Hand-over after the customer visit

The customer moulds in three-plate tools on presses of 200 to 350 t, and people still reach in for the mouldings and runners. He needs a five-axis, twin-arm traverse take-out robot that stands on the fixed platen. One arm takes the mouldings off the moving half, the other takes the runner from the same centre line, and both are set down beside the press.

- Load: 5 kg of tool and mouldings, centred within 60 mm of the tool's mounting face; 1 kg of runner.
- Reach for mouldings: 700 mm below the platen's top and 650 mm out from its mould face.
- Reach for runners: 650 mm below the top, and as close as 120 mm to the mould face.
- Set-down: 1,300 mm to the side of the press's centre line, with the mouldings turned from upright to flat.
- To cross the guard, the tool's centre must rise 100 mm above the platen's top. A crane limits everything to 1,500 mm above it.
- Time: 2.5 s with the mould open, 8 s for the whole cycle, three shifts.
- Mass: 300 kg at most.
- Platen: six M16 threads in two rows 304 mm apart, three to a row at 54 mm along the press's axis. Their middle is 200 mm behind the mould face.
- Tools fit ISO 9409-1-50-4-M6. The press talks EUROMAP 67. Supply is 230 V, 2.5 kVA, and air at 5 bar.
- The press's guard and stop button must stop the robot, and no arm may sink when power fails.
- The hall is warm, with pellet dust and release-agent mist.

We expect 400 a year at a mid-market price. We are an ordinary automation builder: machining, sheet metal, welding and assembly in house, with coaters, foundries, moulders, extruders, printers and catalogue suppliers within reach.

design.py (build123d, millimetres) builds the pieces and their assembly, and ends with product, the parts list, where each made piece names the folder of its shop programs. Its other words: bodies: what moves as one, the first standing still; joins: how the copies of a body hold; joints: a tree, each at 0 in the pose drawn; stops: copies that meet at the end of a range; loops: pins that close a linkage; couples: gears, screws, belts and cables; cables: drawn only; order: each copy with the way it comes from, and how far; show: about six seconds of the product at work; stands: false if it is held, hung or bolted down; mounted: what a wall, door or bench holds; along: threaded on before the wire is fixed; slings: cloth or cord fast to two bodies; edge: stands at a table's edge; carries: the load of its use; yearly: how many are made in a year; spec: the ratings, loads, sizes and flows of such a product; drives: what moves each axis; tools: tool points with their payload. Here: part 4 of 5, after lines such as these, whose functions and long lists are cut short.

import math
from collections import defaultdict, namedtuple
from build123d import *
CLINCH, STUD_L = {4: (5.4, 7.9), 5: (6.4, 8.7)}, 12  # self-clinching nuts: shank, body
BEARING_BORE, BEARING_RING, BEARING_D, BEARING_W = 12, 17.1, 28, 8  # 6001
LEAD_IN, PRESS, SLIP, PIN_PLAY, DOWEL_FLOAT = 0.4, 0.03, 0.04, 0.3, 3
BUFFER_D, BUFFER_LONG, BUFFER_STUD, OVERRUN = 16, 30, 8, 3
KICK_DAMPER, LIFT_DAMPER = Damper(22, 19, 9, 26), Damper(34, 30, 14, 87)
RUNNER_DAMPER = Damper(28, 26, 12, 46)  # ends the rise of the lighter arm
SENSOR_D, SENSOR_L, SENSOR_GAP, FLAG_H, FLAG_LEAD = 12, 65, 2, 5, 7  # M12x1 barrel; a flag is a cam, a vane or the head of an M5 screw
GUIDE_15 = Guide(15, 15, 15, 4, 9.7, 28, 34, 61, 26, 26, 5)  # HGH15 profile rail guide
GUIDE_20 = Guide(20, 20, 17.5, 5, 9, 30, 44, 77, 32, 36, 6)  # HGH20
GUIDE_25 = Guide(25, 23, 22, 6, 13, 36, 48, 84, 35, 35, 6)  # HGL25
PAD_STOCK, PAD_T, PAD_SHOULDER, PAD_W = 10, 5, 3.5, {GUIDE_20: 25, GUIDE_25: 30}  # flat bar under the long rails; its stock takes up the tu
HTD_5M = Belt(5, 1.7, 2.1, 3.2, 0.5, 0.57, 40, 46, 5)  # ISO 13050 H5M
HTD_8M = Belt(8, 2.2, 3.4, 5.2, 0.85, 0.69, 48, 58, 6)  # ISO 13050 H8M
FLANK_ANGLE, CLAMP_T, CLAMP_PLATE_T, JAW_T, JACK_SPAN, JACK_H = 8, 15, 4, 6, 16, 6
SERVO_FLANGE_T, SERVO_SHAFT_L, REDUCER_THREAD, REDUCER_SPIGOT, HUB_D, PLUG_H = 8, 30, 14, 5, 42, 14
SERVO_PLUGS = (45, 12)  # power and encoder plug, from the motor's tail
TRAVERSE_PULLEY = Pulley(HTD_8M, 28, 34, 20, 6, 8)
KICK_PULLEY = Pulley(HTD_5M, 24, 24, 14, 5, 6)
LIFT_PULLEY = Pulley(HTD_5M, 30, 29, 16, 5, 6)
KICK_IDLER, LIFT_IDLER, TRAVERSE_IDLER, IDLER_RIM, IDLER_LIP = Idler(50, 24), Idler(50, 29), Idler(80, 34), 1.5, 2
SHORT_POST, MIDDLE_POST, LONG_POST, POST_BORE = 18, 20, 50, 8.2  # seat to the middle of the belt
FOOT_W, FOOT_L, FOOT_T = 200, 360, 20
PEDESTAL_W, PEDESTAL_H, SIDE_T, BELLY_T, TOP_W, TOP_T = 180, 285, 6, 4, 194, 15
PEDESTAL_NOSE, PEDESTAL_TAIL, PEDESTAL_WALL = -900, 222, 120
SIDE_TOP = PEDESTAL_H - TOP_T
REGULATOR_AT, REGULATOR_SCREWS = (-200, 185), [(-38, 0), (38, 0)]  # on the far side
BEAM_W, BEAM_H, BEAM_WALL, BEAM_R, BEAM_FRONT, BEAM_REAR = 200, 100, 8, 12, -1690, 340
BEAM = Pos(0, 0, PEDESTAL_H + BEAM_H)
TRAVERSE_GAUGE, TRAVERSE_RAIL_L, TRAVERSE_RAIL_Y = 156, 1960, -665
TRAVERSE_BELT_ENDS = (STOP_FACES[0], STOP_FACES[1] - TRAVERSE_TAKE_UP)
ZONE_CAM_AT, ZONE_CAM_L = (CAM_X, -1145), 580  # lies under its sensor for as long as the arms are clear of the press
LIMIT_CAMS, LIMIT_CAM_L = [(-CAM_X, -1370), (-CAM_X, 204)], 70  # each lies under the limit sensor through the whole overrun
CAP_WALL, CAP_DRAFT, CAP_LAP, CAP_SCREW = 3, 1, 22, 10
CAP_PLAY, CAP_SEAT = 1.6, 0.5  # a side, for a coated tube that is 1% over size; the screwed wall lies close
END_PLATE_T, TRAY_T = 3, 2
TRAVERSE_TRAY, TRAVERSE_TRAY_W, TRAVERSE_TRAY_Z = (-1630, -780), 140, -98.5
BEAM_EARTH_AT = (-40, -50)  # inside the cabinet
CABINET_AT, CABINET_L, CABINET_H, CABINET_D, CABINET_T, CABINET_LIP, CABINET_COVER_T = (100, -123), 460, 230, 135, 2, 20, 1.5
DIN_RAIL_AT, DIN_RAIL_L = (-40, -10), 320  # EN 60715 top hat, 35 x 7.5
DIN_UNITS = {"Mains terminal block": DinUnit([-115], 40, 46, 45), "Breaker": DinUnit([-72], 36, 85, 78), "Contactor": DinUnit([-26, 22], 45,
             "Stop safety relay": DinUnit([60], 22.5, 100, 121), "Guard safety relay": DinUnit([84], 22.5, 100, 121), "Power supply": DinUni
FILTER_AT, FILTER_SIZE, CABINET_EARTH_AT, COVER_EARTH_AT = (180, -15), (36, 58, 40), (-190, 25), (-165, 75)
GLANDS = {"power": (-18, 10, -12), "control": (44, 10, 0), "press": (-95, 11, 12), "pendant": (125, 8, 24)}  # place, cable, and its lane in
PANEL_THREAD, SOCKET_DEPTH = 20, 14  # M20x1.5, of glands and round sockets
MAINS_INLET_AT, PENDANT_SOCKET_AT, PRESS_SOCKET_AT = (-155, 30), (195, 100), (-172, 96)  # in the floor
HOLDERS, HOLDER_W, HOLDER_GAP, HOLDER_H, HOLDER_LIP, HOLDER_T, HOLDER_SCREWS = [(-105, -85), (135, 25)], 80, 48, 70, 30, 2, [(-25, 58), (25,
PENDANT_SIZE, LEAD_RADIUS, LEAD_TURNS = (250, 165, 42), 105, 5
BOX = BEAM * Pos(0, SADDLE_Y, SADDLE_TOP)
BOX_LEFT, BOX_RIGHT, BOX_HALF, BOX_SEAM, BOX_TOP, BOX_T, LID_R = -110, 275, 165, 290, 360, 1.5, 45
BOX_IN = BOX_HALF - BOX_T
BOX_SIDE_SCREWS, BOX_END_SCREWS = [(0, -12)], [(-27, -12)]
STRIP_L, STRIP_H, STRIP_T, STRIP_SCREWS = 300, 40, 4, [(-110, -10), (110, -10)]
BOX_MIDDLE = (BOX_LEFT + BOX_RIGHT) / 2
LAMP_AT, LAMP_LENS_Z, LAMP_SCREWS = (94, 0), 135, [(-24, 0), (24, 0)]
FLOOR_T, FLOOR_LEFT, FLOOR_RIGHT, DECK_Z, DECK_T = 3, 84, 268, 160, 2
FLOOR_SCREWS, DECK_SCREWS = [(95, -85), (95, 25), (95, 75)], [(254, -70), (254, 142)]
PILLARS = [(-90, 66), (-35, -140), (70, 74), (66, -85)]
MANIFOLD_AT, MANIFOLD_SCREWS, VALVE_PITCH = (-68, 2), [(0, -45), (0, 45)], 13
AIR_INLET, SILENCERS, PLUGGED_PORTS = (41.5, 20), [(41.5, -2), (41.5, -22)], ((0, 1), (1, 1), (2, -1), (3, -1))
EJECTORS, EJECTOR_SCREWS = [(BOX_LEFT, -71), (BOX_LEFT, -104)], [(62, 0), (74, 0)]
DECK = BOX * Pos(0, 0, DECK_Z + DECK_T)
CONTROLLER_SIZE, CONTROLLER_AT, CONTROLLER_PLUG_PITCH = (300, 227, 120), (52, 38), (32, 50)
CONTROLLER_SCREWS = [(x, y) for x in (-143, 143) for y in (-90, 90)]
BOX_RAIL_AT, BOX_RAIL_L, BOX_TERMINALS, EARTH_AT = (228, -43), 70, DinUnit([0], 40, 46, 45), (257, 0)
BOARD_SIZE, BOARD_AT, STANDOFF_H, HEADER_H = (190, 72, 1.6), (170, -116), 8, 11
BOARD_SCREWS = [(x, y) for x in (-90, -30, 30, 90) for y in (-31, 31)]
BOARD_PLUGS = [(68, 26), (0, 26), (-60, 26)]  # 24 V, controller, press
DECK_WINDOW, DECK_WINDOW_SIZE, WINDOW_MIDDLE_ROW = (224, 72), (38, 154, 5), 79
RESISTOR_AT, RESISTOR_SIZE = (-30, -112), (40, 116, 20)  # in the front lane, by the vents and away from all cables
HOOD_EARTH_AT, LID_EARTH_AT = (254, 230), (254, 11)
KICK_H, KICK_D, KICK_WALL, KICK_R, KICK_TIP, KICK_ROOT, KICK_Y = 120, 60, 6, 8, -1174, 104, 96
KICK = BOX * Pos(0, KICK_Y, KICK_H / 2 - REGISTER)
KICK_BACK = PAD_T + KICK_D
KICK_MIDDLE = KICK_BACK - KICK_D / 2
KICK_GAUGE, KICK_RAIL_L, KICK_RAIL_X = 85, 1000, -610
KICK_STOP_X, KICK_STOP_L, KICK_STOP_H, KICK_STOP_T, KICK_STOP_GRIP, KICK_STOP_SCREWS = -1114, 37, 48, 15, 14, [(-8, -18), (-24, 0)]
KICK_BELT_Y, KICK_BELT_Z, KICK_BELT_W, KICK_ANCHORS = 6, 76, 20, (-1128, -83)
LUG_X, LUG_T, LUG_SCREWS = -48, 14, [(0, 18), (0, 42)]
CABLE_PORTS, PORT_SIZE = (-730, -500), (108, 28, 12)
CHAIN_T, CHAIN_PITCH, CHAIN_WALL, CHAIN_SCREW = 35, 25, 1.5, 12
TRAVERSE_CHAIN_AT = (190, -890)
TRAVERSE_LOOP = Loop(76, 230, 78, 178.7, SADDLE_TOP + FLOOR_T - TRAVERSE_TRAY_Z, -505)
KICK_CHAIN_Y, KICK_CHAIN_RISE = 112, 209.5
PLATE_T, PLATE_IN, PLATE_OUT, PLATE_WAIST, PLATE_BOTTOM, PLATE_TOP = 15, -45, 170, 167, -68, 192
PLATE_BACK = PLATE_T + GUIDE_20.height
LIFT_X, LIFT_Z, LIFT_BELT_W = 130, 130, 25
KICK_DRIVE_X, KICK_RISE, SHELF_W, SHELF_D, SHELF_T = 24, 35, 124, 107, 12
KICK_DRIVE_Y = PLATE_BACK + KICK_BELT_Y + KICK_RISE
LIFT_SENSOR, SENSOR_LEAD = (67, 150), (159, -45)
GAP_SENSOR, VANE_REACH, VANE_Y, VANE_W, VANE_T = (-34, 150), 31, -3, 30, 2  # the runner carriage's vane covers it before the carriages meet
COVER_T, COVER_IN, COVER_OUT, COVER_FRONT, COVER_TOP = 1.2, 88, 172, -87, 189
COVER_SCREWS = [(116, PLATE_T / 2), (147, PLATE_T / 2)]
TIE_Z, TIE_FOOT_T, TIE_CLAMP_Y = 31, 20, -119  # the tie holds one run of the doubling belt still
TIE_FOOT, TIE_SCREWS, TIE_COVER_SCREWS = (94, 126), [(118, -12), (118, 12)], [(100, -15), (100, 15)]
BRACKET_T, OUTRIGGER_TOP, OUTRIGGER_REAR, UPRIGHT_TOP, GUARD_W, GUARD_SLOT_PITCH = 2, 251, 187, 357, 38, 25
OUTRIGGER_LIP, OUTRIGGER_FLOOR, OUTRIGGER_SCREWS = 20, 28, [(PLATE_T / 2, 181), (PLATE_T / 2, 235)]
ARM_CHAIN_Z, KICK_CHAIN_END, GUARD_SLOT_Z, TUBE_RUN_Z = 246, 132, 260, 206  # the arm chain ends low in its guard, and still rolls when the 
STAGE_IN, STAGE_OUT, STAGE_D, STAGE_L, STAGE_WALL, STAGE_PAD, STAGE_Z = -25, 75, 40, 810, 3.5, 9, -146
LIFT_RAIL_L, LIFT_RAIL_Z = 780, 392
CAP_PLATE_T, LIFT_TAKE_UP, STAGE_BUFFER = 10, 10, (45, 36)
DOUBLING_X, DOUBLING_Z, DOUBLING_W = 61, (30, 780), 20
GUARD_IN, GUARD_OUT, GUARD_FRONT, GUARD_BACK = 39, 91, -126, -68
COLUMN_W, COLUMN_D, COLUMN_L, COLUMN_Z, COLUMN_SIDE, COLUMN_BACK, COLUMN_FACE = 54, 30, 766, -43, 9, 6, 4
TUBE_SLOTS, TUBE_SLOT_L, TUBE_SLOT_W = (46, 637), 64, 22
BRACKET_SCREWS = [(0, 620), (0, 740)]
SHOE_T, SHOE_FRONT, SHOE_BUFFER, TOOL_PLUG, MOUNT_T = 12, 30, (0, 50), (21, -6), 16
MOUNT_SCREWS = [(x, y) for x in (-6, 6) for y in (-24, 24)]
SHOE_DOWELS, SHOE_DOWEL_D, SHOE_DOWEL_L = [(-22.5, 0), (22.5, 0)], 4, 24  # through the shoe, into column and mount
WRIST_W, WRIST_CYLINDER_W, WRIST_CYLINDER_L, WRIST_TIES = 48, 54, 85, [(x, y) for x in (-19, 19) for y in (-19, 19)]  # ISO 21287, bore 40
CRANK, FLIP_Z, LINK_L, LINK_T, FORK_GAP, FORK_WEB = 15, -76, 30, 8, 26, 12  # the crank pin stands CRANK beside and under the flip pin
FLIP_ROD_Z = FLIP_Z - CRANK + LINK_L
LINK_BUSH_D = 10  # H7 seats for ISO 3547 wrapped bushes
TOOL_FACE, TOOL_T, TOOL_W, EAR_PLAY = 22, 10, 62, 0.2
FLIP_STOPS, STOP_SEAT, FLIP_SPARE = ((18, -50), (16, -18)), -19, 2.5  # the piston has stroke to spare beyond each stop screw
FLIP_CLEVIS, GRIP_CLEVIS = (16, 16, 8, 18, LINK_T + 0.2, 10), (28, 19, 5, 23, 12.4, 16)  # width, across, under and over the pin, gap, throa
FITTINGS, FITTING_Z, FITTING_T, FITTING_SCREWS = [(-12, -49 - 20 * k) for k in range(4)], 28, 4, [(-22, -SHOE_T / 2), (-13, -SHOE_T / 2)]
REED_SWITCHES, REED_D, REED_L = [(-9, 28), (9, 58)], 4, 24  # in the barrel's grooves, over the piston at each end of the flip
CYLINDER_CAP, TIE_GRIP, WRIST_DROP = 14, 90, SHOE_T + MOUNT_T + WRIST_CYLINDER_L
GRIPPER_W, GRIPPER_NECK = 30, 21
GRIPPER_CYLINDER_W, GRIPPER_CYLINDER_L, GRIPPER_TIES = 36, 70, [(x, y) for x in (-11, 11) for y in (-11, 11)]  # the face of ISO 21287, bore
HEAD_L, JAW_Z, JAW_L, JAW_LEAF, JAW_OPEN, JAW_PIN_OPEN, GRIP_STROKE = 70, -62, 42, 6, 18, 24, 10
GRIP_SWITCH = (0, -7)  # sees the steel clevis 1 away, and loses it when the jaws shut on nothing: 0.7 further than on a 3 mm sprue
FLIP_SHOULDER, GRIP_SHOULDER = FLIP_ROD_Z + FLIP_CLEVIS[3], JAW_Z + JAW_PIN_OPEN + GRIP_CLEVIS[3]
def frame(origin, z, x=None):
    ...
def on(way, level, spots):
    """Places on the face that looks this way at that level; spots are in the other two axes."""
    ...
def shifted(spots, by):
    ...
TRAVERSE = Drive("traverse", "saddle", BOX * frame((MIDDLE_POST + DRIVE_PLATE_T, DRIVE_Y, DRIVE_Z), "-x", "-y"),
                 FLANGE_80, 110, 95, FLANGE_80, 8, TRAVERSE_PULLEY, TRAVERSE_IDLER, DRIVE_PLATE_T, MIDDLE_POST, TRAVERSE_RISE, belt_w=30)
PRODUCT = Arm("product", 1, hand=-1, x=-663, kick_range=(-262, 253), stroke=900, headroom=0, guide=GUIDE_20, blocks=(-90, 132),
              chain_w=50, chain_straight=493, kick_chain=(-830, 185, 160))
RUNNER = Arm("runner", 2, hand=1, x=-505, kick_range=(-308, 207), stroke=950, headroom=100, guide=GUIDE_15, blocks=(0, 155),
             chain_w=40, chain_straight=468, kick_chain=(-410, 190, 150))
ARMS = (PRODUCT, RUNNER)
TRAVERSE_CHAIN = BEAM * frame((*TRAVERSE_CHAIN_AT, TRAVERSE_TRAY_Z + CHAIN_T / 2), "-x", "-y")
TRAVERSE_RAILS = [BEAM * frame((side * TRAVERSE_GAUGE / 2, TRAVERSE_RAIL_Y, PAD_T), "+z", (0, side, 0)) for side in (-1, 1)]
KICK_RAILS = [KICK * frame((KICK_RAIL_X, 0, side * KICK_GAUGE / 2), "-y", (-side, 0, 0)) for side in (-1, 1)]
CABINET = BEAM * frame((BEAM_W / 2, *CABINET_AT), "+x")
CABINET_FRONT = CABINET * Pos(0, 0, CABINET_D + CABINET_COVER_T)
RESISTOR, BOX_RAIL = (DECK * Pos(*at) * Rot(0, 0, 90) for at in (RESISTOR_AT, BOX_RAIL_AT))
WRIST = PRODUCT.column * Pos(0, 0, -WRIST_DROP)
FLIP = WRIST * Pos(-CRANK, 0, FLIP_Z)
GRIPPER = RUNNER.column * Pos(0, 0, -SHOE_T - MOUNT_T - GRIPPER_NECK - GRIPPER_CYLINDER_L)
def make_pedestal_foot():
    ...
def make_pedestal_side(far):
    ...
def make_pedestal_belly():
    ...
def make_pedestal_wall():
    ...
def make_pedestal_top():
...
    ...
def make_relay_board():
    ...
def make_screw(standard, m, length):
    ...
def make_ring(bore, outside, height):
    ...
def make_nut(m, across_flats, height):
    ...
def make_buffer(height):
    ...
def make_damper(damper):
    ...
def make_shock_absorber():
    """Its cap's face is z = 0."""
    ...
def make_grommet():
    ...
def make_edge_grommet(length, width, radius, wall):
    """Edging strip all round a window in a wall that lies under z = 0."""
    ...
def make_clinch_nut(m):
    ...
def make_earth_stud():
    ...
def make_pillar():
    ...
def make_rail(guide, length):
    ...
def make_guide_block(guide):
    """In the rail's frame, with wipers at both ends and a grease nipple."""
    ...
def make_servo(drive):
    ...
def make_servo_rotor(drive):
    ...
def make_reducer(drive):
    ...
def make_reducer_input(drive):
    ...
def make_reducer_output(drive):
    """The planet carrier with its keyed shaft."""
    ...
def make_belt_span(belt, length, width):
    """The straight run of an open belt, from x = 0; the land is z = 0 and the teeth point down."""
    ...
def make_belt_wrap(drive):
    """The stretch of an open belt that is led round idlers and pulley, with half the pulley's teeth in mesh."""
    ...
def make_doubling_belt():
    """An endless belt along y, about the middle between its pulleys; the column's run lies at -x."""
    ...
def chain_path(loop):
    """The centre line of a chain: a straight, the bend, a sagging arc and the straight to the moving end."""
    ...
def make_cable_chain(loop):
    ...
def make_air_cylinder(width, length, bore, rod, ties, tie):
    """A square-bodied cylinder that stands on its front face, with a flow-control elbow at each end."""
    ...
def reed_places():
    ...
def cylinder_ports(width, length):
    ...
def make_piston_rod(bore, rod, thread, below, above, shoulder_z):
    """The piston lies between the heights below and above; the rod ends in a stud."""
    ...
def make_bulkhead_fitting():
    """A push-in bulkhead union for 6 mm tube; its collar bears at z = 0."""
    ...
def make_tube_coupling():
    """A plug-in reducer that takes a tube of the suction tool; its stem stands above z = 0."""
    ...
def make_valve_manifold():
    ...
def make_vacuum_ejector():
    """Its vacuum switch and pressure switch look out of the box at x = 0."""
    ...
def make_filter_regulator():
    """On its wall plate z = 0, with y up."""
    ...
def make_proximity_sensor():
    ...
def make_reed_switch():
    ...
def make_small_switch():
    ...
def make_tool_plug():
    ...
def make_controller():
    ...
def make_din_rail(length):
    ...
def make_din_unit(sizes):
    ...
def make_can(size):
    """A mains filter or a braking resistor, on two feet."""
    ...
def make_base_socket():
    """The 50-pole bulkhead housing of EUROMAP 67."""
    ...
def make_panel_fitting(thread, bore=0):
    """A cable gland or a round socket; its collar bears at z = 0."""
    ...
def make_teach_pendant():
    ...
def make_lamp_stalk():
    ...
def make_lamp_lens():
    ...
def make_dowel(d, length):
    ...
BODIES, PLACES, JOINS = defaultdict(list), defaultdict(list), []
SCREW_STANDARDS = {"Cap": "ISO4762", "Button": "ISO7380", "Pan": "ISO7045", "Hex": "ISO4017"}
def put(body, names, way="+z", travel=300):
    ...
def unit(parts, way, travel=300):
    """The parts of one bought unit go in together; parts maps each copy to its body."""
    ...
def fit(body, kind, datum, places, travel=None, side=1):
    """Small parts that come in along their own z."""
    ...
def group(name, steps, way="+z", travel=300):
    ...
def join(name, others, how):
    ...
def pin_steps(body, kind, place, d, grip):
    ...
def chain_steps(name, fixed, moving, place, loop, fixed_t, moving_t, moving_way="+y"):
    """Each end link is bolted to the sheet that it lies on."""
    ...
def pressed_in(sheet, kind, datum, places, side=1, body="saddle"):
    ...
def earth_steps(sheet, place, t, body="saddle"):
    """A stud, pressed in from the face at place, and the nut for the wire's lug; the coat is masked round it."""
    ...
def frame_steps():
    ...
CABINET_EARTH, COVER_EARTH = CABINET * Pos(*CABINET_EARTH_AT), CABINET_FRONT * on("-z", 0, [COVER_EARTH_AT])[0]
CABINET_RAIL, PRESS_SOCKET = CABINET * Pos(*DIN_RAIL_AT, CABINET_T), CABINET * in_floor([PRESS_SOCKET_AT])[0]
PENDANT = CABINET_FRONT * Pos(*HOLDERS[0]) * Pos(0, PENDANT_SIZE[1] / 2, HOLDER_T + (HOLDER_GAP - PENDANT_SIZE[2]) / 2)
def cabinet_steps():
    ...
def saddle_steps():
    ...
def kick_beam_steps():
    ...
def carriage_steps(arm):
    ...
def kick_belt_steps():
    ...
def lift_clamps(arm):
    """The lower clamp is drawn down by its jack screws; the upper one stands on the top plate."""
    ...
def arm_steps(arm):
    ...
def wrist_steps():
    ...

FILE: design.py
JAWS = [GRIPPER * Rot(0, 0, turn) * frame((0, 0, JAW_Z), "+x", "+y") * Rot(0, 0, JAW_OPEN) for turn in (0, 180)]
GRIP_PIN = GRIPPER * Pos(0, 0, JAW_Z + JAW_PIN_OPEN)


def gripper_steps():
    body, rod = "runner column", "grip rod"
    join("Jaw dowel-1", ["Gripper clevis-1"], "press")
    tongs = [put(rod, "Gripper clevis-1"), put("jaw 1", "Gripper jaw-1", "-z", 40), put("jaw 2", "Gripper jaw-2", "-y", 50), put(rod, "Jaw dowel-1", "+x", 40)]
    bench = [put(body, "Gripper head-1"), *group("tongs", tongs, "-y", 60),
             *pin_steps(body, "Jaw pin", GRIPPER * frame((-GRIPPER_W / 2, 0, JAW_Z), "+x", "+z"), 6, GRIPPER_W),
             unit({"Gripper cylinder-1": body, "Gripper piston rod-1": rod}, "+z", 60), put(body, "Gripper mount-1"),
             fit(body, "Cap screw M4x100", GRIPPER, on("+z", TIE_GRIP, GRIPPER_TIES)),
             fit(body, "Grip sensor", GRIPPER, on("-y", -GRIPPER_W / 2, [GRIP_SWITCH])),
             fit(body, "Button screw M3x10", GRIPPER, on("-y", -GRIPPER_W / 2 - 6, [GRIP_SWITCH]))]
    return group("gripper", bench, "-z", 60)


def dressing_steps(arm):
    """The end tool's screws and plug, then covers, brackets and chains."""
    carriage, stage, column = (f"{arm.name} {part}" for part in ("carriage", "stage", "column"))
    title, out, (front, side) = arm.name.title(), (arm.hand, 0, 0), arm_cover_screws()
    return [fit(column, "Cap screw M5x25", arm.column, on("+z", 0, MOUNT_SCREWS)),
            fit(column, "Tool plug", arm.column, on("-y", -SHOE_FRONT, [TOOL_PLUG])), fit(column, "Button screw M4x8", arm.column, on("-y", -SHOE_FRONT - 2, [TOOL_PLUG])),
            put(carriage, f"{title} carriage cover-1", out, 120),
            fit(carriage, "Button screw M4x8", arm.carriage, arm.on("-y", COVER_FRONT, shifted(TIE_COVER_SCREWS[1:], (0, TIE_Z)))),
            fit(carriage, "Button screw M4x8", arm.carriage, arm.on("-z", PLATE_BOTTOM - COVER_T, COVER_SCREWS)),
            put(stage, f"{title} arm cover-1", "-y"),
            fit(stage, "Button screw M4x8", arm.stage, arm.on("-y", GUARD_FRONT, front)), fit(stage, "Button screw M4x8", arm.stage, arm.on("+x", GUARD_OUT, side)),
            *group(f"{arm.name} outrigger", [put(carriage, f"{title} outrigger-1"), fit(carriage, "Grommet", arm.carriage, arm.on("+z", PLATE_TOP, [SENSOR_LEAD]), 20)], out, 120),
            fit(carriage, "Button screw M5x12", arm.carriage, arm.on("+x", PLATE_OUT + BRACKET_T, OUTRIGGER_SCREWS)),
            put(column, f"{title} chain bracket-1", "-y"),
            fit(column, "Button screw M5x12", arm.column, arm.on("-x", -COLUMN_W / 2 - BRACKET_T, BRACKET_SCREWS)),
            *chain_steps(f"{title} arm chain-1", carriage, column, arm.chain, arm.loop, BRACKET_T, BRACKET_T),
            *chain_steps(f"{title} kick chain-1", "saddle", carriage, arm.kick_chain, arm.kick_loop, TRAY_T, BRACKET_T)]


def electrics_steps():
    body, board, (rail_screws, resistor_screws) = "saddle", DECK * Pos(*BOARD_AT), deck_threads()
    join("Terminal block-1", ["Terminal rail-1"], "snap")
    floor = [put(body, "Box floor-1"), pressed_in("Box floor-1", "Clinch nut M5", BOX, on("-z", DECK_Z - FLOOR_T, DECK_SCREWS))]
    bench = [put(body, "Electrics deck-1"), pressed_in("Electrics deck-1", "Board standoff", board, on("+z", -DECK_T, BOARD_SCREWS), -1),
             pressed_in("Electrics deck-1", "Clinch nut M4", DECK, on("-z", -DECK_T, deck_nuts())), *earth_steps("Electrics deck-1", DECK * Pos(*EARTH_AT, -DECK_T), DECK_T),
             put(body, "Deck grommet-1"), put(body, ["Braking resistor-1", "Terminal rail-1", "Relay board-1"]),
             fit(body, "Button screw M4x8", DECK, on("+z", 2, resistor_screws) + on("+z", 1, rail_screws)),
             fit(body, "Button screw M3x6", board, on("+z", STANDOFF_H - DECK_T + BOARD_SIZE[2], BOARD_SCREWS))]
    return [put(body, ["Valve manifold-1", "Vacuum ejector-1", "Vacuum ejector-2"]), fit(body, "Cap screw M4x16", BOX, on("+z", 8, valve_screws())),
            *group("floor", floor, "+x"), fit(body, "Button screw M5x12", BOX, on("+z", FLOOR_T, FLOOR_SCREWS)),
            fit(body, "Deck pillar", BOX, on("+z", 0, PILLARS)),
            *chain_steps("Traverse chain-1", "frame", body, TRAVERSE_CHAIN, TRAVERSE_LOOP, TRAY_T, FLOOR_T, "-y"),
            *group("electrics", bench),
            fit(body, "Button screw M6x12", DECK, on("+z", 0, PILLARS)), fit(body, "Button screw M5x8", DECK, on("+z", 0, DECK_SCREWS)),
            put(body, "Controller-1"), fit(body, "Button screw M4x8", DECK, on("+z", 2, shifted(CONTROLLER_SCREWS, CONTROLLER_AT))), put(body, "Terminal block-1")]


TRAVERSE_CAP_AT = BEAM * frame((0, BEAM_FRONT + CAP_LAP, CAP_SEAT - CAP_PLAY - BEAM_H / 2), "-y", "+x")
KICK_CAP_AT = KICK * frame((KICK_TIP + CAP_LAP, KICK_MIDDLE + CAP_PLAY - CAP_SEAT, 0), "-x", "-y")
LID = BOX * Pos(0, 0, BOX_SEAM)
LAMP = BOX * Pos(*LAMP_AT, BOX_TOP)
HOOD_EARTH, LID_EARTH = BOX * on("-y", BOX_HALF, [HOOD_EARTH_AT])[0], LID * on("-y", BOX_HALF, [LID_EARTH_AT])[0]


def cover_steps():
    body, skin = "saddle", CAP_WALL + CAP_SEAT - 0.12
    parts = ["Lid cheek-1", "Lid cheek-2", "Lid strip-1", "Lid strip-2"]
    join("Box front-1", ["Box back-1"], "weld")  # TIG corner seams, ground flush
    join("Box lid-1", parts, "weld")  # the strips are spot welded
    lid = [put(body, "Box lid-1"), put(body, parts[2:], "-z", 40), put(body, parts[0], "-x"), put(body, parts[1], "+x"), put(body, ["Lamp stalk-1", "Lamp lens-1"]),
           fit(body, "Pan screw M4x10", LAMP, on("-z", -BOX_T, LAMP_SCREWS)), *earth_steps("Box lid-1", LID_EARTH, BOX_T)]
    return [*group("hood", [put(body, "Box front-1"), put(body, "Box back-1", "+y"), *earth_steps("Box back-1", HOOD_EARTH, BOX_T)], "+z", 400),
            *[fit(body, "Button screw M4x8", BOX, places) for places in (on("-x", BOX_LEFT, BOX_SIDE_SCREWS), on("-y", -BOX_HALF, BOX_END_SCREWS))],
            *group("lid", lid),
            fit(body, "Button screw M4x8", BOX, on("+y", BOX_HALF, BOX_END_SCREWS + shifted(STRIP_SCREWS, (BOX_MIDDLE, BOX_SEAM)))),
            put("frame", "Traverse cap-1", "-y"), fit("frame", "Pan screw M5x10", BEAM, on("+z", skin, traverse_cap_screws())),
            put(body, "Kick cap-1", "-x"), fit(body, "Pan screw M5x10", KICK, on("-y", PAD_T - skin, kick_cap_screws()))]


ORDER = [*frame_steps(), *cabinet_steps(), *saddle_steps(), *kick_beam_steps(), *carriage_steps(RUNNER), *carriage_steps(PRODUCT), *kick_belt_steps(),
         *arm_steps(PRODUCT), *arm_steps(RUNNER), *wrist_steps(), *gripper_steps(), *dressing_steps(PRODUCT), *dressing_steps(RUNNER),
         *electrics_steps(), *cover_steps()]


def copies(kind, piece):
    return [place * piece for place in PLACES[kind]]


def screws(head, m, length):
    return copies(f"{head} screw M{m}x{length}", make_screw(SCREW_STANDARDS[head], m, length))


def lift_belt(arm):
    length = STAGE_L + CAP_PLATE_T + HTD_5M.clamp_l - LIFT_TAKE_UP
    return lift_clamps(arm)[0] * Pos(-HTD_5M.clamp_l / 2, 0, CLAMP_T) * make_belt_span(HTD_5M, length, arm.lift.belt_w)


# ---- Cables and air tubes where covers hide them. A station is (body, point, direction); one without a direction is a corner.
CABLES = []
BLACK, GREY, BLUE, ORANGE, GREEN = "black rubber", "#55575c plastic", "#1f62d0 plastic", "#e8642c plastic", "#58a030 plastic"
POWER_D, ENCODER_D, SIGNAL_D, TOOL_CABLE_D, TUBE_D, BEND = 7, 6, 4, 5, 6, 3.4  # bends are BEND diameters in radius
LAYER, CHAIN_LANE, BEAM_LANE, WINDOW_LANE = 4, 8.5, 6.5, 11


def corners(body, datum, *points, hand=1):
    return [(body, (datum * Pos(hand * x, y, z)).position, None) for x, y, z in points]


def cable(d, finish, stations):
    through, last = [], len(stations) - 1
    for k, (body, point, direction) in enumerate(stations):
        back, ahead = point - stations[max(k - 1, 0)][1], stations[min(k + 1, last)][1] - point
        if direction or k in (0, last):
            through.append((body, point, direction or (back + ahead).normalized()))
            continue
        room = [leg.length * (0.98 if n in (0, last) or stations[n][2] else 0.49) for n, leg in ((k - 1, back), (k + 1, ahead))]
        reach = min(max(BEND * d * math.tan(math.radians(back.get_angle(ahead)) / 2), d), *room)
        through += [(body, point - back.normalized() * reach, back.normalized()), (body, point + ahead.normalized() * reach, ahead.normalized())]
    CABLES.append({"d": d, "finish": finish, "through": [[body, [round(v, 2) for v in point], [round(v, 3) for v in way]] for body, point, way in through]})


def in_chain(place, loop, bodies, lane, layer):
    """From the fixed end round the bend to the moving end; bodies carry these three. layer counts toward the inside of the bend."""
    first, *bends, last = chain_path(loop).order_edges()
    marks = [(bodies[0], first, 0), (bodies[1], first, 1), *[(bodies[1], bend, k / 3) for bend in bends for k in (1, 2, 3)], (bodies[2], last, 1)]
    plane = Plane(place)
    return [(body, plane.from_local_coords(edge @ t + Vector(0, 0, 1).cross(edge % t) * layer + Vector(0, 0, lane)), plane.from_local_coords(edge % t) - plane.origin)
            for body, edge, t in marks]


def controller_plug(row, column):
    """Out of a plug and up; column 0 lies next to the deck's window."""
    x, y = CONTROLLER_AT[0] + (3.5 - column) * CONTROLLER_PLUG_PITCH[0], CONTROLLER_AT[1] + (row - 1.5) * CONTROLLER_PLUG_PITCH[1]
    return corners("saddle", DECK, (x, y, CONTROLLER_SIZE[2]), (x, y, CONTROLLER_SIZE[2] + 25 + 6.5 * column))


def deck_window(row, place, top, bottom):
    """Down through the deck's window; the heights count from the saddle."""
    x, y = DECK_WINDOW[0] + (place % 3 - 1) * WINDOW_LANE, WINDOW_MIDDLE_ROW + (row - 2) * CONTROLLER_PLUG_PITCH[1] + (place // 3 - 1) * WINDOW_LANE
    return corners("saddle", BOX, (x, y, top), (x, y, bottom))


def from_controller(row, column, bottom):
    plug = controller_plug(row, column)
    return plug + deck_window(row, column, plug[1][1].Z - BOX.position.Z, bottom)


def terminal(along, side, top):
    """Down into the terminal block in the control box."""
    return corners("saddle", BOX_RAIL, (along, -14 * side, top), (along, -14 * side, BOX_TERMINALS.height))


def unit_end(name, side, z, along=0, lane=85, number=0):
    """Out of the upper or lower end face of a unit in the cabinet, to a wiring lane."""
    sizes = DIN_UNITS[name]
    return corners("frame", CABINET_RAIL, *[(sizes.places[number] + along, side * y, z - CABINET_T) for y in (sizes.across / 2, lane)])


def board_terminal(number, top):
    return corners("saddle", DECK * Pos(*BOARD_AT), (*BOARD_PLUGS[number], top), (*BOARD_PLUGS[number], STANDOFF_H + HEADER_H))


def servo_plug(drive, number, lead=25):
    y, z = drive.flange.size / 2 + PLUG_H, SERVO_PLUGS[number] - drive.motor_l
    return corners(drive.body, drive.motor, (0, y + lead, z), (0, y, z))


def sensor_tail(number, lead=15):
    return corners(next(body for body in BODIES if f"Proximity sensor-{number}" in BODIES[body]), PLACES["Proximity sensor"][number - 1], (0, 0, SENSOR_L + lead), (0, 0, SENSOR_L))


def valve_port(valve, side, top):
    return corners("saddle", BOX * Pos(*MANIFOLD_AT), *[(8 * side, (valve - 2.5) * VALVE_PITCH, z) for z in (66, top)])


def ejector_port(number, x, top):
    return corners("saddle", BOX * Pos(*EJECTORS[number]), (x, 0, 60), (x, 0, top))


def supply_lines():
    """Drive power, 24 V, press signals, pendant and air: from the fixed beam through the traverse chain and under the traverse motor."""
    floor = FLOOR_T + 7.5

    def lane(across, end):
        x = TRAVERSE_CHAIN_AT[0] + across
        return (corners("frame", BEAM, (x, TRAVERSE_CHAIN_AT[1] + 130, TRAVERSE_TRAY_Z + CHAIN_T / 2)) + in_chain(TRAVERSE_CHAIN, TRAVERSE_LOOP, ("frame",) * 3, -across, 0)[:5]
                + in_chain(TRAVERSE_CHAIN, TRAVERSE_LOOP, ("saddle",) * 3, -across, 0)[-1:] + corners("saddle", BOX, (x, -110, FLOOR_T + CHAIN_T / 2), (x, -74, floor), (x, end, floor)))

    def run(name, finish, start, end, onward):
        x, d, across = GLANDS[name]
        z = TRAVERSE_CHAIN_AT[0] + across - BEAM_W / 2
        cable(d, finish, start(x, z) + corners("frame", CABINET, (x, -178, z), (-CABINET_L / 2, -178, z)) + lane(across, end) + onward)

    def from_socket(at):
        return lambda x, z: corners("frame", CABINET, (at[0], SOCKET_DEPTH - CABINET_H / 2, at[1]), (at[0], -58, at[1]), (x, -58, z))

    def to_terminal(side):
        return corners("saddle", BOX, *[(DECK_WINDOW[0] + 8 * side, y, z) for y, z in ((24, floor), (24, 108), (4, 145), (4, DECK_Z + DECK_T + 90))]) + terminal(-15, side, 90)

    run("power", BLACK, lambda x, z: unit_end("Contactor", -1, z, number=1)[:1], -50, to_terminal(-1))
    run("control", GREY, lambda x, z: unit_end("Guard safety relay", -1, z)[:1], -50, to_terminal(1))
    run("press", BLACK, from_socket(PRESS_SOCKET_AT), 35, deck_window(2, 8, 340, floor)[::-1] + board_terminal(2, 340 - DECK_Z - DECK_T))
    run("pendant", GREY, from_socket(PENDANT_SOCKET_AT), -15, from_controller(1, 6, floor)[::-1])
    outlet = corners("frame", Pos(PEDESTAL_W / 2 + 30, *REGULATOR_AT), (0, -26, 0), (0, -90, 0), (46, -480, 119))
    cable(8, BLUE, outlet + lane(-24, 46) + corners("saddle", BOX, (105, 46, 60), (60, 26, 111))
          + corners("saddle", BOX * Pos(*MANIFOLD_AT), (*AIR_INLET, 111), (*AIR_INLET, 36)))


def cabinet_wiring():
    terminals, stop, guard = "Mains terminal block", "Stop safety relay", "Guard safety relay"
    inside = lambda at, along=0: corners("frame", CABINET, *[(at[0] + along, y, at[1]) for y in (SOCKET_DEPTH - CABINET_H / 2, -84)])
    filter_end = lambda side, z: corners("frame", CABINET * Pos(*FILTER_AT), (0, side * FILTER_SIZE[1] / 2, z), (0, side * 78, z))
    for d, finish, start, end in (
            (6, BLACK, inside(MAINS_INLET_AT)[:1], unit_end(terminals, -1, MAINS_INLET_AT[1])[:1]),
            (6, BLACK, unit_end(terminals, 1, 28, 8, 70), unit_end("Breaker", 1, 40, 8, 70)),
            (6, BLACK, unit_end("Breaker", -1, 20), filter_end(-1, 20)),
            (6, BLACK, filter_end(-1, 32), unit_end("Contactor", -1, 32)),
            (6, BLACK, unit_end("Contactor", 1, 78), unit_end("Contactor", 1, 78, number=1)),
            (5, BLACK, filter_end(1, 25), unit_end("Power supply", 1, 25)),
            (SIGNAL_D, GREY, unit_end("Power supply", 1, 90), unit_end(guard, 1, 90)),
            (SIGNAL_D, GREY, unit_end(stop, 1, 102, -4), unit_end(guard, 1, 102, 4)),
            *[(SIGNAL_D, GREY, unit_end(guard, 1, z), unit_end("Contactor", 1, z, number=k)) for k, z in enumerate((45, 57))],
            (5, GREY, inside(PENDANT_SOCKET_AT, -6), unit_end(stop, -1, 105, lane=74)),
            (5, BLACK, inside(PRESS_SOCKET_AT, 25), unit_end(guard, -1, 55, lane=74)),
            (SIGNAL_D, GREEN, unit_end(terminals, 1, 30, -8, 62), corners("frame", CABINET_EARTH, (0, 0, STUD_L), (0, 0, 30), (0, 27, 30))),
            (SIGNAL_D, GREEN, unit_end(terminals, 1, 20, -10), corners("frame", COVER_EARTH, (0, 0, STUD_L))),
            (SIGNAL_D, GREEN, unit_end(terminals, 1, 20, 15, 83), corners("frame", BEAM, (BEAM_W / 2 + 4, *BEAM_EARTH_AT)))):
        cable(d, finish, start + end[::-1])


def pendant_lead():
    """Four metres, coiled on the second holder."""
    middle, coil = CABINET_FRONT * Pos(*HOLDERS[1]) * Pos(0, 13 - LEAD_RADIUS, HOLDER_T + 7), []
    for k in range(4 * LEAD_TURNS + 1):
        spot = middle * Rot(0, 0, -90 * k) * Pos(0, -LEAD_RADIUS, (k - 2) * 8.4 / 4 if k else 0)
        coil.append(("frame", spot.position, -spot.x_axis.direction))
    x, z = PENDANT_SOCKET_AT
    socket = corners("frame", CABINET, (x, -CABINET_H / 2 - 20, z), (x, -165, z), (x + 45, -160, CABINET_D + 10))
    cable(8, GREY, socket + coil + corners("frame", PENDANT, *[(80, -PENDANT_SIZE[1] / 2 - drop, PENDANT_SIZE[2] / 2) for drop in (70, 0)]))


def box_wiring():
    to_plug = lambda column, end: controller_plug(0, column) + end(CONTROLLER_SIZE[2] + 25 + 6.5 * column)
    cable(8, BLACK, to_plug(1, lambda top: terminal(0, -1, top)))
    cable(5, GREY, to_plug(4, lambda top: terminal(14, -1, top)))
    cable(5, GREY, terminal(-4, 1, 115)[::-1] + board_terminal(0, 115))
    cable(9, GREY, to_plug(5, lambda top: board_terminal(1, top)))
    cable(SIGNAL_D, GREEN, terminal(16, 1, 60)[::-1] + corners("saddle", DECK, (*EARTH_AT, 60), (*EARTH_AT, STUD_L - DECK_T)))
    for stud, along in ((HOOD_EARTH, 10), (LID_EARTH, 4)):
        x, _, top = stud.position - DECK.position
        cable(SIGNAL_D, GREEN, terminal(along, 1, top)[::-1] + corners("saddle", DECK, (x, 10, top)) + corners("saddle", stud, (0, 0, STUD_L)))
    cable(5, BLACK, to_plug(3, lambda top: corners("saddle", RESISTOR, (0, -92, top), (0, -92, 12), (0, -RESISTOR_SIZE[1] / 2, 12))))
    cable(SIGNAL_D, GREY, controller_plug(0, 2) + corners("saddle", LAMP, (0, 0, -30), (0, 0, 0)))
    for number, d in enumerate((POWER_D, ENCODER_D)):
        cable(d, BLACK, from_controller(1, number, 140) + servo_plug(TRAVERSE, number))
        cable(SIGNAL_D, GREY, from_controller(1, 3 + number, 150) + sensor_tail(1 + number, 133))
        cable(TUBE_D, BLUE, valve_port(number, -1, 90 + 8 * number) + ejector_port(number, 44, 90 + 8 * number)[::-1])
        cable(SIGNAL_D, GREY, from_controller(1, 2 + 3 * number, 144) + corners("saddle", BOX * Pos(*EJECTORS[number]), (10, 0, 144), (10, 0, 52)))
    cable(ENCODER_D, GREY, controller_plug(0, 0) + deck_window(1, 7, 307, 138) + corners("saddle", BOX * Pos(*MANIFOLD_AT), (25, 6, 138), (25, 6, 58)))


def to_carriage(arm, lane, layer):
    """Into the kick beam's open root, out of its port, and through the kick chain. lane counts from front to back, layer is -1 or 1."""
    y, z, port, shift = KICK_MIDDLE - arm.hand * BEAM_LANE * lane, LAYER * layer, CABLE_PORTS[arm.number - 1], CHAIN_LANE * lane
    if arm is PRODUCT:  # passes over the runner arm's bundle
        inside = [(KICK_ROOT + 30, y, z + 28), (port + 170, y, z + 28), (port + 90, y, z), (port + 28 + 3 * lane, y, z), (port - 50 + 3 * lane, KICK_CHAIN_Y + shift, z)]
    else:
        inside = [(KICK_ROOT + 30, y, z), (port - 7.5 * lane, y, z), (port - 7.5 * lane, KICK_CHAIN_Y + shift, z)]
    bodies = ("saddle", "saddle", f"{arm.name} carriage")
    return corners("saddle", KICK, *inside) + in_chain(arm.kick_chain, arm.kick_loop, bodies, -arm.hand * shift, z)


def to_column(arm, lane, layer, number):
    """From the kick chain along the outrigger, over the arm chain and down the hollow column; number gives the place in the bundle."""
    carriage, stage, column = (f"{arm.name} {part}" for part in ("carriage", "stage", "column"))
    y, z, turn = PLATE_BACK + KICK_CHAIN_Y + CHAIN_LANE * lane, KICK_CHAIN_RISE - LAYER * layer, 90 - 7 * lane
    inward, across = LAYER * (2 * (number % 2) - 1), 8 * (number // 2 - 1.5 + 0.5 * arm.number - 0.5)
    x, level = PLATE_OUT - CHAIN_T / 2 - inward, TUBE_RUN_Z + 7 * (number // 2)
    chain = in_chain(arm.chain, arm.loop, (carriage, stage, column), -arm.hand * across, inward)
    beside, depth = 6.5 * (number % 3 - 1), 6.5 * (number // 3) - 7.5
    return (corners(carriage, arm.carriage, (turn, y, z), (turn, 75, level), (x - 6, 30, level), (x - 6, -60, level), (x, -120, level), (x, arm.chain_y + across, level), hand=arm.hand)
            + chain + [(column, chain[-1][1] - Vector(0, 0, 16 - across / 2), None)]
            + corners(column, arm.column, (beside, depth, TUBE_SLOTS[1] - 12), (beside, depth, TUBE_SLOTS[0] + 12 - depth)))


def arm_lines(arm, sensors, tubes):
    """tubes: (finish, source, last corners) of each air line."""
    carriage, column, row = f"{arm.name} carriage", f"{arm.name} column", 4 - arm.number

    def lead(plug, lane, layer):
        run = to_carriage(arm, lane, layer)
        return from_controller(row, plug, run[0][1].Z - BOX.position.Z) + run

    def onward(x, lane, layer, *more):
        return corners(carriage, arm.carriage, (x, PLATE_BACK + KICK_CHAIN_Y + CHAIN_LANE * lane, KICK_CHAIN_RISE - LAYER * layer), *more, hand=arm.hand)

    behind = PLATE_BACK + KICK_CHAIN_Y - KICK_DRIVE_Y - arm.kick.flange.size / 2 - PLUG_H
    for number, d in enumerate((POWER_D, ENCODER_D)):
        lane, reach = 2 + number, LIFT_X - arm.lift.flange.size / 2 - PLUG_H - 25
        cable(d, BLACK, lead(number, lane, -1) + onward(KICK_DRIVE_X, lane, -1) + servo_plug(arm.kick, number, behind + CHAIN_LANE * lane))
        cable(d, BLACK, lead(2 + number, lane, 1) + onward(reach, lane, 1) + servo_plug(arm.lift, number))
    cable(SIGNAL_D, GREY, lead(4, 1, -1) + onward(80, 1, -1, (80, 70, 232), (136, 20, 232), (*SENSOR_LEAD, 232), (*SENSOR_LEAD, 50)) + sensor_tail(sensors[0], 18))
    cable(SIGNAL_D, GREY, lead(5, 1, 1) + onward(LIFT_SENSOR[0], 1, 1, (LIFT_SENSOR[0], 120, 205)) + sensor_tail(sensors[1]))
    if arm is PRODUCT:
        cable(SIGNAL_D, GREY, lead(7, -3, -1) + onward(GAP_SENSOR[0], -3, -1) + sensor_tail(sensors[2]))
    socket = corners(column, arm.column, (TOOL_PLUG[0] + 17, -42, 25), (TOOL_PLUG[0] + 17, -42, 0))
    cable(TOOL_CABLE_D, BLACK, lead(6, -3, 1) + to_column(arm, -3, 1, 2) + corners(column, arm.column, (6.5, -30, TUBE_SLOTS[0] + 4)) + socket)
    for k, (finish, source, end) in enumerate(tubes):
        lane, layer = k // 2 - 2, 2 * (k % 2) - 1
        run, top = to_carriage(arm, lane, layer), 118 + 7 * (k % 2)
        across = corners("saddle", BOX, (45, 56 - 8 * (k // 2) - 24 * (arm is RUNNER), top), (165 + 8 * (k // 2), 56 - 8 * (k // 2) - 24 * (arm is RUNNER), top))
        mouth = [("saddle", run[0][1] + Vector(31 + 8 * (k // 2), 0, 0), None)]
        cable(TUBE_D, finish, source(top) + across + mouth + run[1:] + to_column(arm, lane, layer, k + (k > 1)) + end)


def to_fitting(k):
    x, y = FITTINGS[k]
    return corners("product column", PRODUCT.column, (x, y, 20 + 2 * k)) + corners("product column", WRIST, (x, y, FITTING_Z + FITTING_T + 20))


def to_cylinder(body, datum, port, *approach):
    return corners(body, datum, *approach) + corners(body, datum * port, (0, 30, 7), (0, 5, 7))


def switch_leads():
    for (x, z), side in zip(REED_SWITCHES, (45, 42)):
        cable(2.5, BLACK, corners("product column", WRIST, (x, WRIST_CYLINDER_W / 2, z - 8), (x, 38, z - 8), (side, 38, z - 8), (side, -42, z - 8), (side, -42, 69)))
    cable(2.5, BLACK, corners("runner column", GRIPPER, (5, -19, -12), (22, -22, -12), (22, -22, 55), (38, -42, 62), (38, -42, 75)))


FLIP_PORTS, GRIP_PORTS = cylinder_ports(WRIST_CYLINDER_W, WRIST_CYLINDER_L), cylinder_ports(GRIPPER_CYLINDER_W, GRIPPER_CYLINDER_L)
supply_lines()
cabinet_wiring()
pendant_lead()
box_wiring()
arm_lines(PRODUCT, (5, 6, 7), [(BLUE, lambda top: ejector_port(0, 24, top), to_fitting(3)), (ORANGE, lambda top: valve_port(2, 1, top), to_fitting(2)),
                               (BLUE, lambda top: ejector_port(1, 24, top), to_fitting(0)), (ORANGE, lambda top: valve_port(3, 1, top), to_fitting(1)),
                               (BLUE, lambda top: valve_port(5, 1, top), to_cylinder("product column", WRIST, FLIP_PORTS[0], (4, -30, 150), (38, -18, 125), (38, -6, 95))),
                               (BLUE, lambda top: valve_port(5, -1, top), to_cylinder("product column", WRIST, FLIP_PORTS[1], (-9, -28, 142), (45, -22, 130)))])
arm_lines(RUNNER, (3, 4), [(BLUE, lambda top: valve_port(4, 1, top), to_cylinder("runner column", GRIPPER, GRIP_PORTS[0], (-6, -46, 150), (-6, -46, 90))),
                           (BLUE, lambda top: valve_port(4, -1, top), to_cylinder("runner column", GRIPPER, GRIP_PORTS[1], (3, -42, 155), (6, -42, 92)))])
switch_leads()


if __name__ == "__main__":
    assembly = Compound(children=[
        Pos() * make_pedestal_foot(),  # Pedestal foot-1
        Pos((SIDE_T - PEDESTAL_W) / 2, 0, 0) * make_pedestal_side(far=False),  # Pedestal near side-1
        Pos((PEDESTAL_W - SIDE_T) / 2, 0, 0) * make_pedestal_side(far=True),  # Pedestal far side-1
        Pos() * make_pedestal_belly(),  # Pedestal belly-1
        *[Pos(0, y, (FOOT_T + SIDE_TOP) / 2) * make_pedestal_wall() for y in (PEDESTAL_WALL, SIDE_T - PEDESTAL_WALL)],  # Pedestal wall
        Pos(0, 0, PEDESTAL_H) * make_pedestal_top(),  # Pedestal top-1
        frame((PEDESTAL_W / 2, *REGULATOR_AT), "+x") * make_filter_regulator(),  # Filter regulator-1
        BEAM * make_traverse_beam(),  # Traverse beam-1
        BEAM * Pos(0, BEAM_REAR, -BEAM_H / 2) * make_beam_end_plate(),  # Beam end plate-1
        *[place * pad for pad in [make_rail_pad(GUIDE_25, TRAVERSE_RAIL_L)] for place in TRAVERSE_RAILS],  # Traverse rail pad
        BEAM * Pos(*ZONE_CAM_AT) * make_cam(ZONE_CAM_L),  # Zone cam-1

        *[BEAM * Pos(*at) * Rot(0, 0, 180) * make_cam(LIMIT_CAM_L) for at in LIMIT_CAMS],  # Limit cam
        TRAVERSE_CAP_AT * make_traverse_cap(),  # Traverse cap-1
        BEAM * Pos(BEAM_W / 2, 0, 0) * make_traverse_tray(),  # Traverse tray-1
        CABINET * make_cabinet(),  # Cabinet-1
        CABINET * make_cabinet_cover(),  # Cabinet cover-1
        PRESS_SOCKET * make_base_socket(),  # Base socket-1
        *copies("Mains inlet", make_panel_fitting(PANEL_THREAD)),  # Mains inlet
        *copies("Pendant socket", make_panel_fitting(PANEL_THREAD)),  # Pendant socket
        *copies("Cable gland", make_panel_fitting(PANEL_THREAD, 11.2)),  # Cable gland
        CABINET * Pos(*FILTER_AT, CABINET_T) * make_can(FILTER_SIZE),  # Mains filter-1
        CABINET_RAIL * make_din_rail(DIN_RAIL_L),  # DIN rail-1
        *copies("Mains terminal block", make_din_unit(DIN_UNITS["Mains terminal block"])),  # Mains terminal block
        *copies("Breaker", make_din_unit(DIN_UNITS["Breaker"])),  # Breaker
        *copies("Contactor", make_din_unit(DIN_UNITS["Contactor"])),  # Contactor
        *copies("Stop safety relay", make_din_unit(DIN_UNITS["Stop safety relay"])),  # Stop safety relay
        *copies("Guard safety relay", make_din_unit(DIN_UNITS["Guard safety relay"])),  # Guard safety relay
        *copies("Power supply", make_din_unit(DIN_UNITS["Power supply"])),  # Power supply
        *copies("Pendant holder", make_pendant_holder()),  # Pendant holder
        PENDANT * make_teach_pendant(),  # Teach pendant-1
        *[place * rail for rail in [make_rail(GUIDE_25, TRAVERSE_RAIL_L)] for place in TRAVERSE_RAILS],  # Traverse rail
        BEAM * frame((0, TRAVERSE_BELT_ENDS[0], CLAMP_T), "+z", "+y") * make_belt_span(HTD_8M, TRAVERSE_BELT_ENDS[1] - TRAVERSE_BELT_ENDS[0], TRAVERSE.belt_w),  # Traverse belt-1
        TRAVERSE_CHAIN * make_cable_chain(TRAVERSE_LOOP),  # Traverse chain-1
        *copies("Traverse stop", make_traverse_stop()),  # Traverse stop
        *copies("Large belt clamp", make_belt_clamp(HTD_8M)),  # Large belt clamp
        *copies("Large clamp plate", make_clamp_plate(HTD_8M)),  # Large clamp plate
        BOX * make_saddle(),  # Saddle-1
        *copies("Striker", make_striker()),  # Striker
        TRAVERSE.frame * make_drive_plate(),  # Drive plate-1
        BOX * make_box_floor(),  # Box floor-1
        BOX * make_box_front(),  # Box front-1
        BOX * make_box_back(),  # Box back-1
        LID * make_box_lid(),  # Box lid-1
        *[LID * Pos(x, 0, 0) * make_lid_cheek() for x in (BOX_LEFT, BOX_RIGHT - BOX_T)],  # Lid cheek
        *[LID * Pos(BOX_MIDDLE, 0, 0) * Rot(0, 0, turn) * Pos(0, BOX_IN, 0) * make_lid_strip() for turn in (0, 180)],  # Lid strip
        LAMP * make_lamp_stalk(),  # Lamp stalk-1
        LAMP * Pos(0, 0, LAMP_LENS_Z) * make_lamp_lens(),  # Lamp lens-1
        BOX * Pos(*MANIFOLD_AT) * make_valve_manifold(),  # Valve manifold-1
        *[BOX * Pos(*at) * make_vacuum_ejector() for at in EJECTORS],  # Vacuum ejector
        *copies("Deck pillar", make_pillar()),  # Deck pillar
        DECK * make_electrics_deck(),  # Electrics deck-1
        DECK * Pos(*CONTROLLER_AT) * make_controller(),  # Controller-1
        RESISTOR * make_can(RESISTOR_SIZE),  # Braking resistor-1
        DECK * Pos(*DECK_WINDOW) * make_edge_grommet(*DECK_WINDOW_SIZE, DECK_T),  # Deck grommet-1
        *copies("Earth stud", make_earth_stud()),  # Earth stud
        BEAM * frame((BEAM_W / 2, *BEAM_EARTH_AT), "+x") * make_screw("ISO4762", 4, 8),  # Earth screw-1
        BOX_RAIL * make_din_rail(BOX_RAIL_L),  # Terminal rail-1
        BOX_RAIL * make_din_unit(BOX_TERMINALS),  # Terminal block-1
        DECK * Pos(*BOARD_AT, STANDOFF_H - DECK_T) * make_relay_board(),  # Relay board-1
        *copies("Board standoff", make_ring(3, 4.2, STANDOFF_H)),  # Board standoff
        KICK * make_kick_beam(),  # Kick beam-1
        KICK_CAP_AT * make_kick_cap(),  # Kick cap-1
        KICK * Pos(0, KICK_BACK, 0) * make_kick_tray(),  # Kick tray-1
        KICK * Pos(KICK_STOP_X, 0, KICK_GAUGE / 2) * make_kick_stop(),  # Kick stop-1
        KICK * Pos(LUG_X, 0, KICK_H / 2) * make_jack_lug(),  # Jack lug-1
        *[place * pad for pad in [make_rail_pad(GUIDE_20, KICK_RAIL_L)] for place in KICK_RAILS],  # Kick rail pad
        *[place * rail for rail in [make_rail(GUIDE_20, KICK_RAIL_L)] for place in KICK_RAILS],  # Kick rail
        KICK * frame((KICK_ANCHORS[0] - HTD_5M.clamp_l / 2, KICK_BELT_Y - HTD_5M.back, KICK_BELT_Z), "+y") * make_belt_span(HTD_5M, KICK_ANCHORS[1] - KICK_ANCHORS[0] + HTD_5M.clamp_l, KICK_BELT_W),  # Kick belt-1
        *copies("Beam dowel", make_dowel(10, 20)),  # Beam dowel
        *copies("Port grommet", make_edge_grommet(*PORT_SIZE, KICK_WALL)),  # Port grommet
        *copies("Kick anchor", make_kick_anchor()),  # Kick anchor
        *copies("Kick belt jaw", make_kick_jaw()),  # Kick belt jaw
        *copies("Kick shelf", make_kick_shelf()),  # Kick shelf
        PRODUCT.carriage * make_carriage_plate(PRODUCT),  # Product carriage plate-1
        RUNNER.carriage * make_carriage_plate(RUNNER),  # Runner carriage plate-1
        PRODUCT.lift.frame * make_lift_head(PRODUCT),  # Product lift head-1
        RUNNER.lift.frame * make_lift_head(RUNNER),  # Runner lift head-1
        RUNNER.carriage * make_gap_vane(),  # Gap vane-1
        PRODUCT.carriage * make_carriage_cover(PRODUCT),  # Product carriage cover-1
        RUNNER.carriage * make_carriage_cover(RUNNER),  # Runner carriage cover-1
        PRODUCT.carriage * make_outrigger(PRODUCT),  # Product outrigger-1
        RUNNER.carriage * make_outrigger(RUNNER),  # Runner outrigger-1
        PRODUCT.kick_chain * make_cable_chain(PRODUCT.kick_loop),  # Product kick chain-1
        RUNNER.kick_chain * make_cable_chain(RUNNER.kick_loop),  # Runner kick chain-1
        PRODUCT.chain * make_cable_chain(PRODUCT.loop),  # Product arm chain-1
        RUNNER.chain * make_cable_chain(RUNNER.loop),  # Runner arm chain-1
        PRODUCT.stage * make_stage(PRODUCT),  # Product stage-1
        RUNNER.stage * make_stage(RUNNER),  # Runner stage-1
        PRODUCT.stage * make_arm_cover(PRODUCT),  # Product arm cover-1
        RUNNER.stage * make_arm_cover(RUNNER),  # Runner arm cover-1
        lift_belt(PRODUCT),  # Product lift belt-1
        lift_belt(RUNNER),  # Runner lift belt-1
        PRODUCT.column * Pos(0, COLUMN_D / 2, 0) * make_column_slide(PRODUCT),  # Product slide-1
        RUNNER.column * Pos(0, COLUMN_D / 2, 0) * make_column_slide(RUNNER),  # Runner slide-1
        PRODUCT.column * make_chain_bracket(PRODUCT),  # Product chain bracket-1
        RUNNER.column * make_chain_bracket(RUNNER),  # Runner chain bracket-1
        *[arm.column * make_column() for arm in ARMS],  # Column
        PRODUCT.column * make_column_shoe(PRODUCT),  # Product shoe-1
        RUNNER.column * make_column_shoe(RUNNER),  # Runner shoe-1
        *[arm.stage * frame((arm.hand * DOUBLING_X, -STAGE_D - LONG_POST, sum(DOUBLING_Z) / 2), "-y", (arm.hand, 0, 0)) * make_doubling_belt() for arm in ARMS],  # Doubling belt
        *copies("Column dowel", make_dowel(6, 16)),  # Column dowel
        *copies("Shoe dowel", make_dowel(SHOE_DOWEL_D, SHOE_DOWEL_L)),  # Shoe dowel
        *copies("Stage end plate", make_stage_end_plate()),  # Stage end plate
        *copies("Tension nut", make_tension_nut()),  # Tension nut
        *copies("Belt tie", make_belt_tie()),  # Belt tie
        *copies("Belt block", make_belt_block()),  # Belt block
        *copies("Belt jaw", make_belt_jaw()),  # Belt jaw
        *copies("Small belt clamp", make_belt_clamp(HTD_5M)),  # Small belt clamp
        *copies("Small clamp plate", make_clamp_plate(HTD_5M)),  # Small clamp plate
        *copies("Lift rail 20", make_rail(GUIDE_20, LIFT_RAIL_L)),  # Lift rail 20
        *copies("Lift rail 15", make_rail(GUIDE_15, LIFT_RAIL_L)),  # Lift rail 15
        *copies("Guide block 25", make_guide_block(GUIDE_25)),  # Guide block 25
        *copies("Guide block 20", make_guide_block(GUIDE_20)),  # Guide block 20
        *copies("Guide block 15", make_guide_block(GUIDE_15)),  # Guide block 15
        *copies("Traverse servo", make_servo(TRAVERSE)),  # Traverse servo
        *copies("Kick servo", make_servo(PRODUCT.kick)),  # Kick servo
        *copies("Product lift servo", make_servo(PRODUCT.lift)),  # Product lift servo
        *copies("Runner lift servo", make_servo(RUNNER.lift)),  # Runner lift servo
        *copies("Traverse servo rotor", make_servo_rotor(TRAVERSE)),  # Traverse servo rotor
        *copies("Kick servo rotor", make_servo_rotor(PRODUCT.kick)),  # Kick servo rotor
        *copies("Product lift servo rotor", make_servo_rotor(PRODUCT.lift)),  # Product lift servo rotor
        *copies("Runner lift servo rotor", make_servo_rotor(RUNNER.lift)),  # Runner lift servo rotor
        *copies("Traverse reducer", make_reducer(TRAVERSE)),  # Traverse reducer
        *copies("Kick reducer", make_reducer(PRODUCT.kick)),  # Kick reducer
        *copies("Product lift reducer", make_reducer(PRODUCT.lift)),  # Product lift reducer
        *copies("Runner lift reducer", make_reducer(RUNNER.lift)),  # Runner lift reducer
        *copies("Traverse reducer input", make_reducer_input(TRAVERSE)),  # Traverse reducer input
        *copies("Kick reducer input", make_reducer_input(PRODUCT.kick)),  # Kick reducer input
        *copies("Product lift reducer input", make_reducer_input(PRODUCT.lift)),  # Product lift reducer input
        *copies("Runner lift reducer input", make_reducer_input(RUNNER.lift)),  # Runner lift reducer input
        *copies("Traverse reducer output", make_reducer_output(TRAVERSE)),  # Traverse reducer output
        *copies("Kick reducer output", make_reducer_output(PRODUCT.kick)),  # Kick reducer output
        *copies("Product lift reducer output", make_reducer_output(PRODUCT.lift)),  # Product lift reducer output
        *copies("Runner lift reducer output", make_reducer_output(RUNNER.lift)),  # Runner lift reducer output
        *copies("Traverse belt wrap", make_belt_wrap(TRAVERSE)),  # Traverse belt wrap
        *copies("Kick belt wrap", make_belt_wrap(PRODUCT.kick)),  # Kick belt wrap
        *copies("Product lift belt wrap", make_belt_wrap(PRODUCT.lift)),  # Product lift belt wrap
        *copies("Runner lift belt wrap", make_belt_wrap(RUNNER.lift)),  # Runner lift belt wrap
        *copies("Traverse pulley", make_drive_pulley(TRAVERSE_PULLEY)),  # Traverse pulley
        *copies("Kick pulley", make_drive_pulley(KICK_PULLEY)),  # Kick pulley
        *copies("Lift pulley", make_drive_pulley(LIFT_PULLEY)),  # Lift pulley
        *copies("Doubling pulley", make_doubling_pulley()),  # Doubling pulley
        *copies("Pulley flange", make_pulley_flange()),  # Pulley flange
        *copies("Traverse idler", make_idler(TRAVERSE_IDLER)),  # Traverse idler
        *copies("Kick idler", make_idler(KICK_IDLER)),  # Kick idler
        *copies("Lift idler", make_idler(LIFT_IDLER)),  # Lift idler
        *copies("Short post", make_post(SHORT_POST)),  # Short post
        *copies("Middle post", make_post(MIDDLE_POST)),  # Middle post
        *copies("Long post", make_post(LONG_POST)),  # Long post
        *copies("Bearing inner ring", make_ring(BEARING_BORE, BEARING_RING, BEARING_W)),  # Bearing inner ring
        *copies("Bearing outer ring", make_ring(BEARING_RING + 0.5, BEARING_D, BEARING_W)),  # Bearing outer ring
        PRODUCT.column * Pos(0, 0, -SHOE_T) * make_wrist_mount(),  # Wrist mount-1
        WRIST * make_air_cylinder(WRIST_CYLINDER_W, WRIST_CYLINDER_L, 40, 12, WRIST_TIES, 5),  # Flip cylinder-1
        WRIST * make_piston_rod(40, 12, 8, CYLINDER_CAP + FLIP_SPARE, WRIST_CYLINDER_L - CYLINDER_CAP - FLIP_SPARE - 2 * CRANK, FLIP_SHOULDER),  # Flip piston rod-1
        WRIST * make_wrist_fork(),  # Wrist fork-1
        WRIST * Pos(0, 0, FLIP_ROD_Z) * make_clevis(FLIP_CLEVIS, 8, 8),  # Flip clevis-1
        WRIST * Pos(0, 0, FLIP_Z - CRANK) * make_flip_link(),  # Flip link-1
        FLIP * make_tool_bracket(),  # Tool bracket-1
        WRIST * make_fitting_bracket(),  # Fitting bracket-1
        *copies("Wrist bush", make_ring(10, 12, 10)),  # Wrist bush
        *copies("Link bush", make_ring(8, LINK_BUSH_D, LINK_T)),  # Link bush
        *copies("Flip pin", make_pin(10, TOOL_W)),  # Flip pin
        *copies("Crank pin", make_pin(8, TOOL_W)),  # Crank pin
        *copies("Link pin", make_pin(8, FLIP_CLEVIS[1])),  # Link pin
        *copies("Bulkhead fitting", make_bulkhead_fitting()),  # Bulkhead fitting
        *copies("Tube coupling", make_tube_coupling()),  # Tube coupling
        RUNNER.column * Pos(0, 0, -SHOE_T) * make_gripper_mount(),  # Gripper mount-1
        GRIPPER * make_air_cylinder(GRIPPER_CYLINDER_W, GRIPPER_CYLINDER_L, 20, 8, GRIPPER_TIES, 4),  # Gripper cylinder-1
        GRIPPER * make_piston_rod(20, 8, 6, CYLINDER_CAP + GRIP_STROKE, GRIPPER_CYLINDER_L - CYLINDER_CAP, GRIP_SHOULDER),  # Gripper piston rod-1
        GRIPPER * make_gripper_head(),  # Gripper head-1
        GRIP_PIN * Rot(0, 0, 90) * make_clevis(GRIP_CLEVIS, 4 - PRESS, 6),  # Gripper clevis-1
        GRIP_PIN * frame((-9, 0, 0), "+x") * make_dowel(4, 18),  # Jaw dowel-1
        *[place * make_gripper_jaw() for place in JAWS],  # Gripper jaw
        *copies("Jaw pin", make_pin(6, GRIPPER_W)),  # Jaw pin
        *copies("Proximity sensor", make_proximity_sensor()),  # Proximity sensor
        *[WRIST * place * make_reed_switch() for place in reed_places()],  # Reed switch
        *copies("Grip sensor", make_small_switch()),  # Grip sensor
        *copies("Grommet", make_grommet()),  # Grommet
        *copies("Tool plug", make_tool_plug()),  # Tool plug
        *copies("Shock absorber", make_shock_absorber()),  # Shock absorber
        *copies("Kick damper", make_damper(KICK_DAMPER)),  # Kick damper
        *copies("Lift damper", make_damper(LIFT_DAMPER)),  # Lift damper
        *copies("Runner damper", make_damper(RUNNER_DAMPER)),  # Runner damper
        *copies("Long buffer", make_buffer(BUFFER_LONG)),  # Long buffer
        *copies("Lock nut", make_nut(SENSOR_D, 18, 6)),  # Lock nut
        *copies("Thin nut", make_nut(20, 24, 6)),  # Thin nut
        *copies("Stop nut", make_nut(5, 8, 2.5)),  # Stop nut
        *copies("Earth nut", make_nut(4, 7, 3.2)),  # Earth nut
        *copies("Clinch nut M4", make_clinch_nut(4)),  # Clinch nut M4
        *copies("Clinch nut M5", make_clinch_nut(5)),  # Clinch nut M5
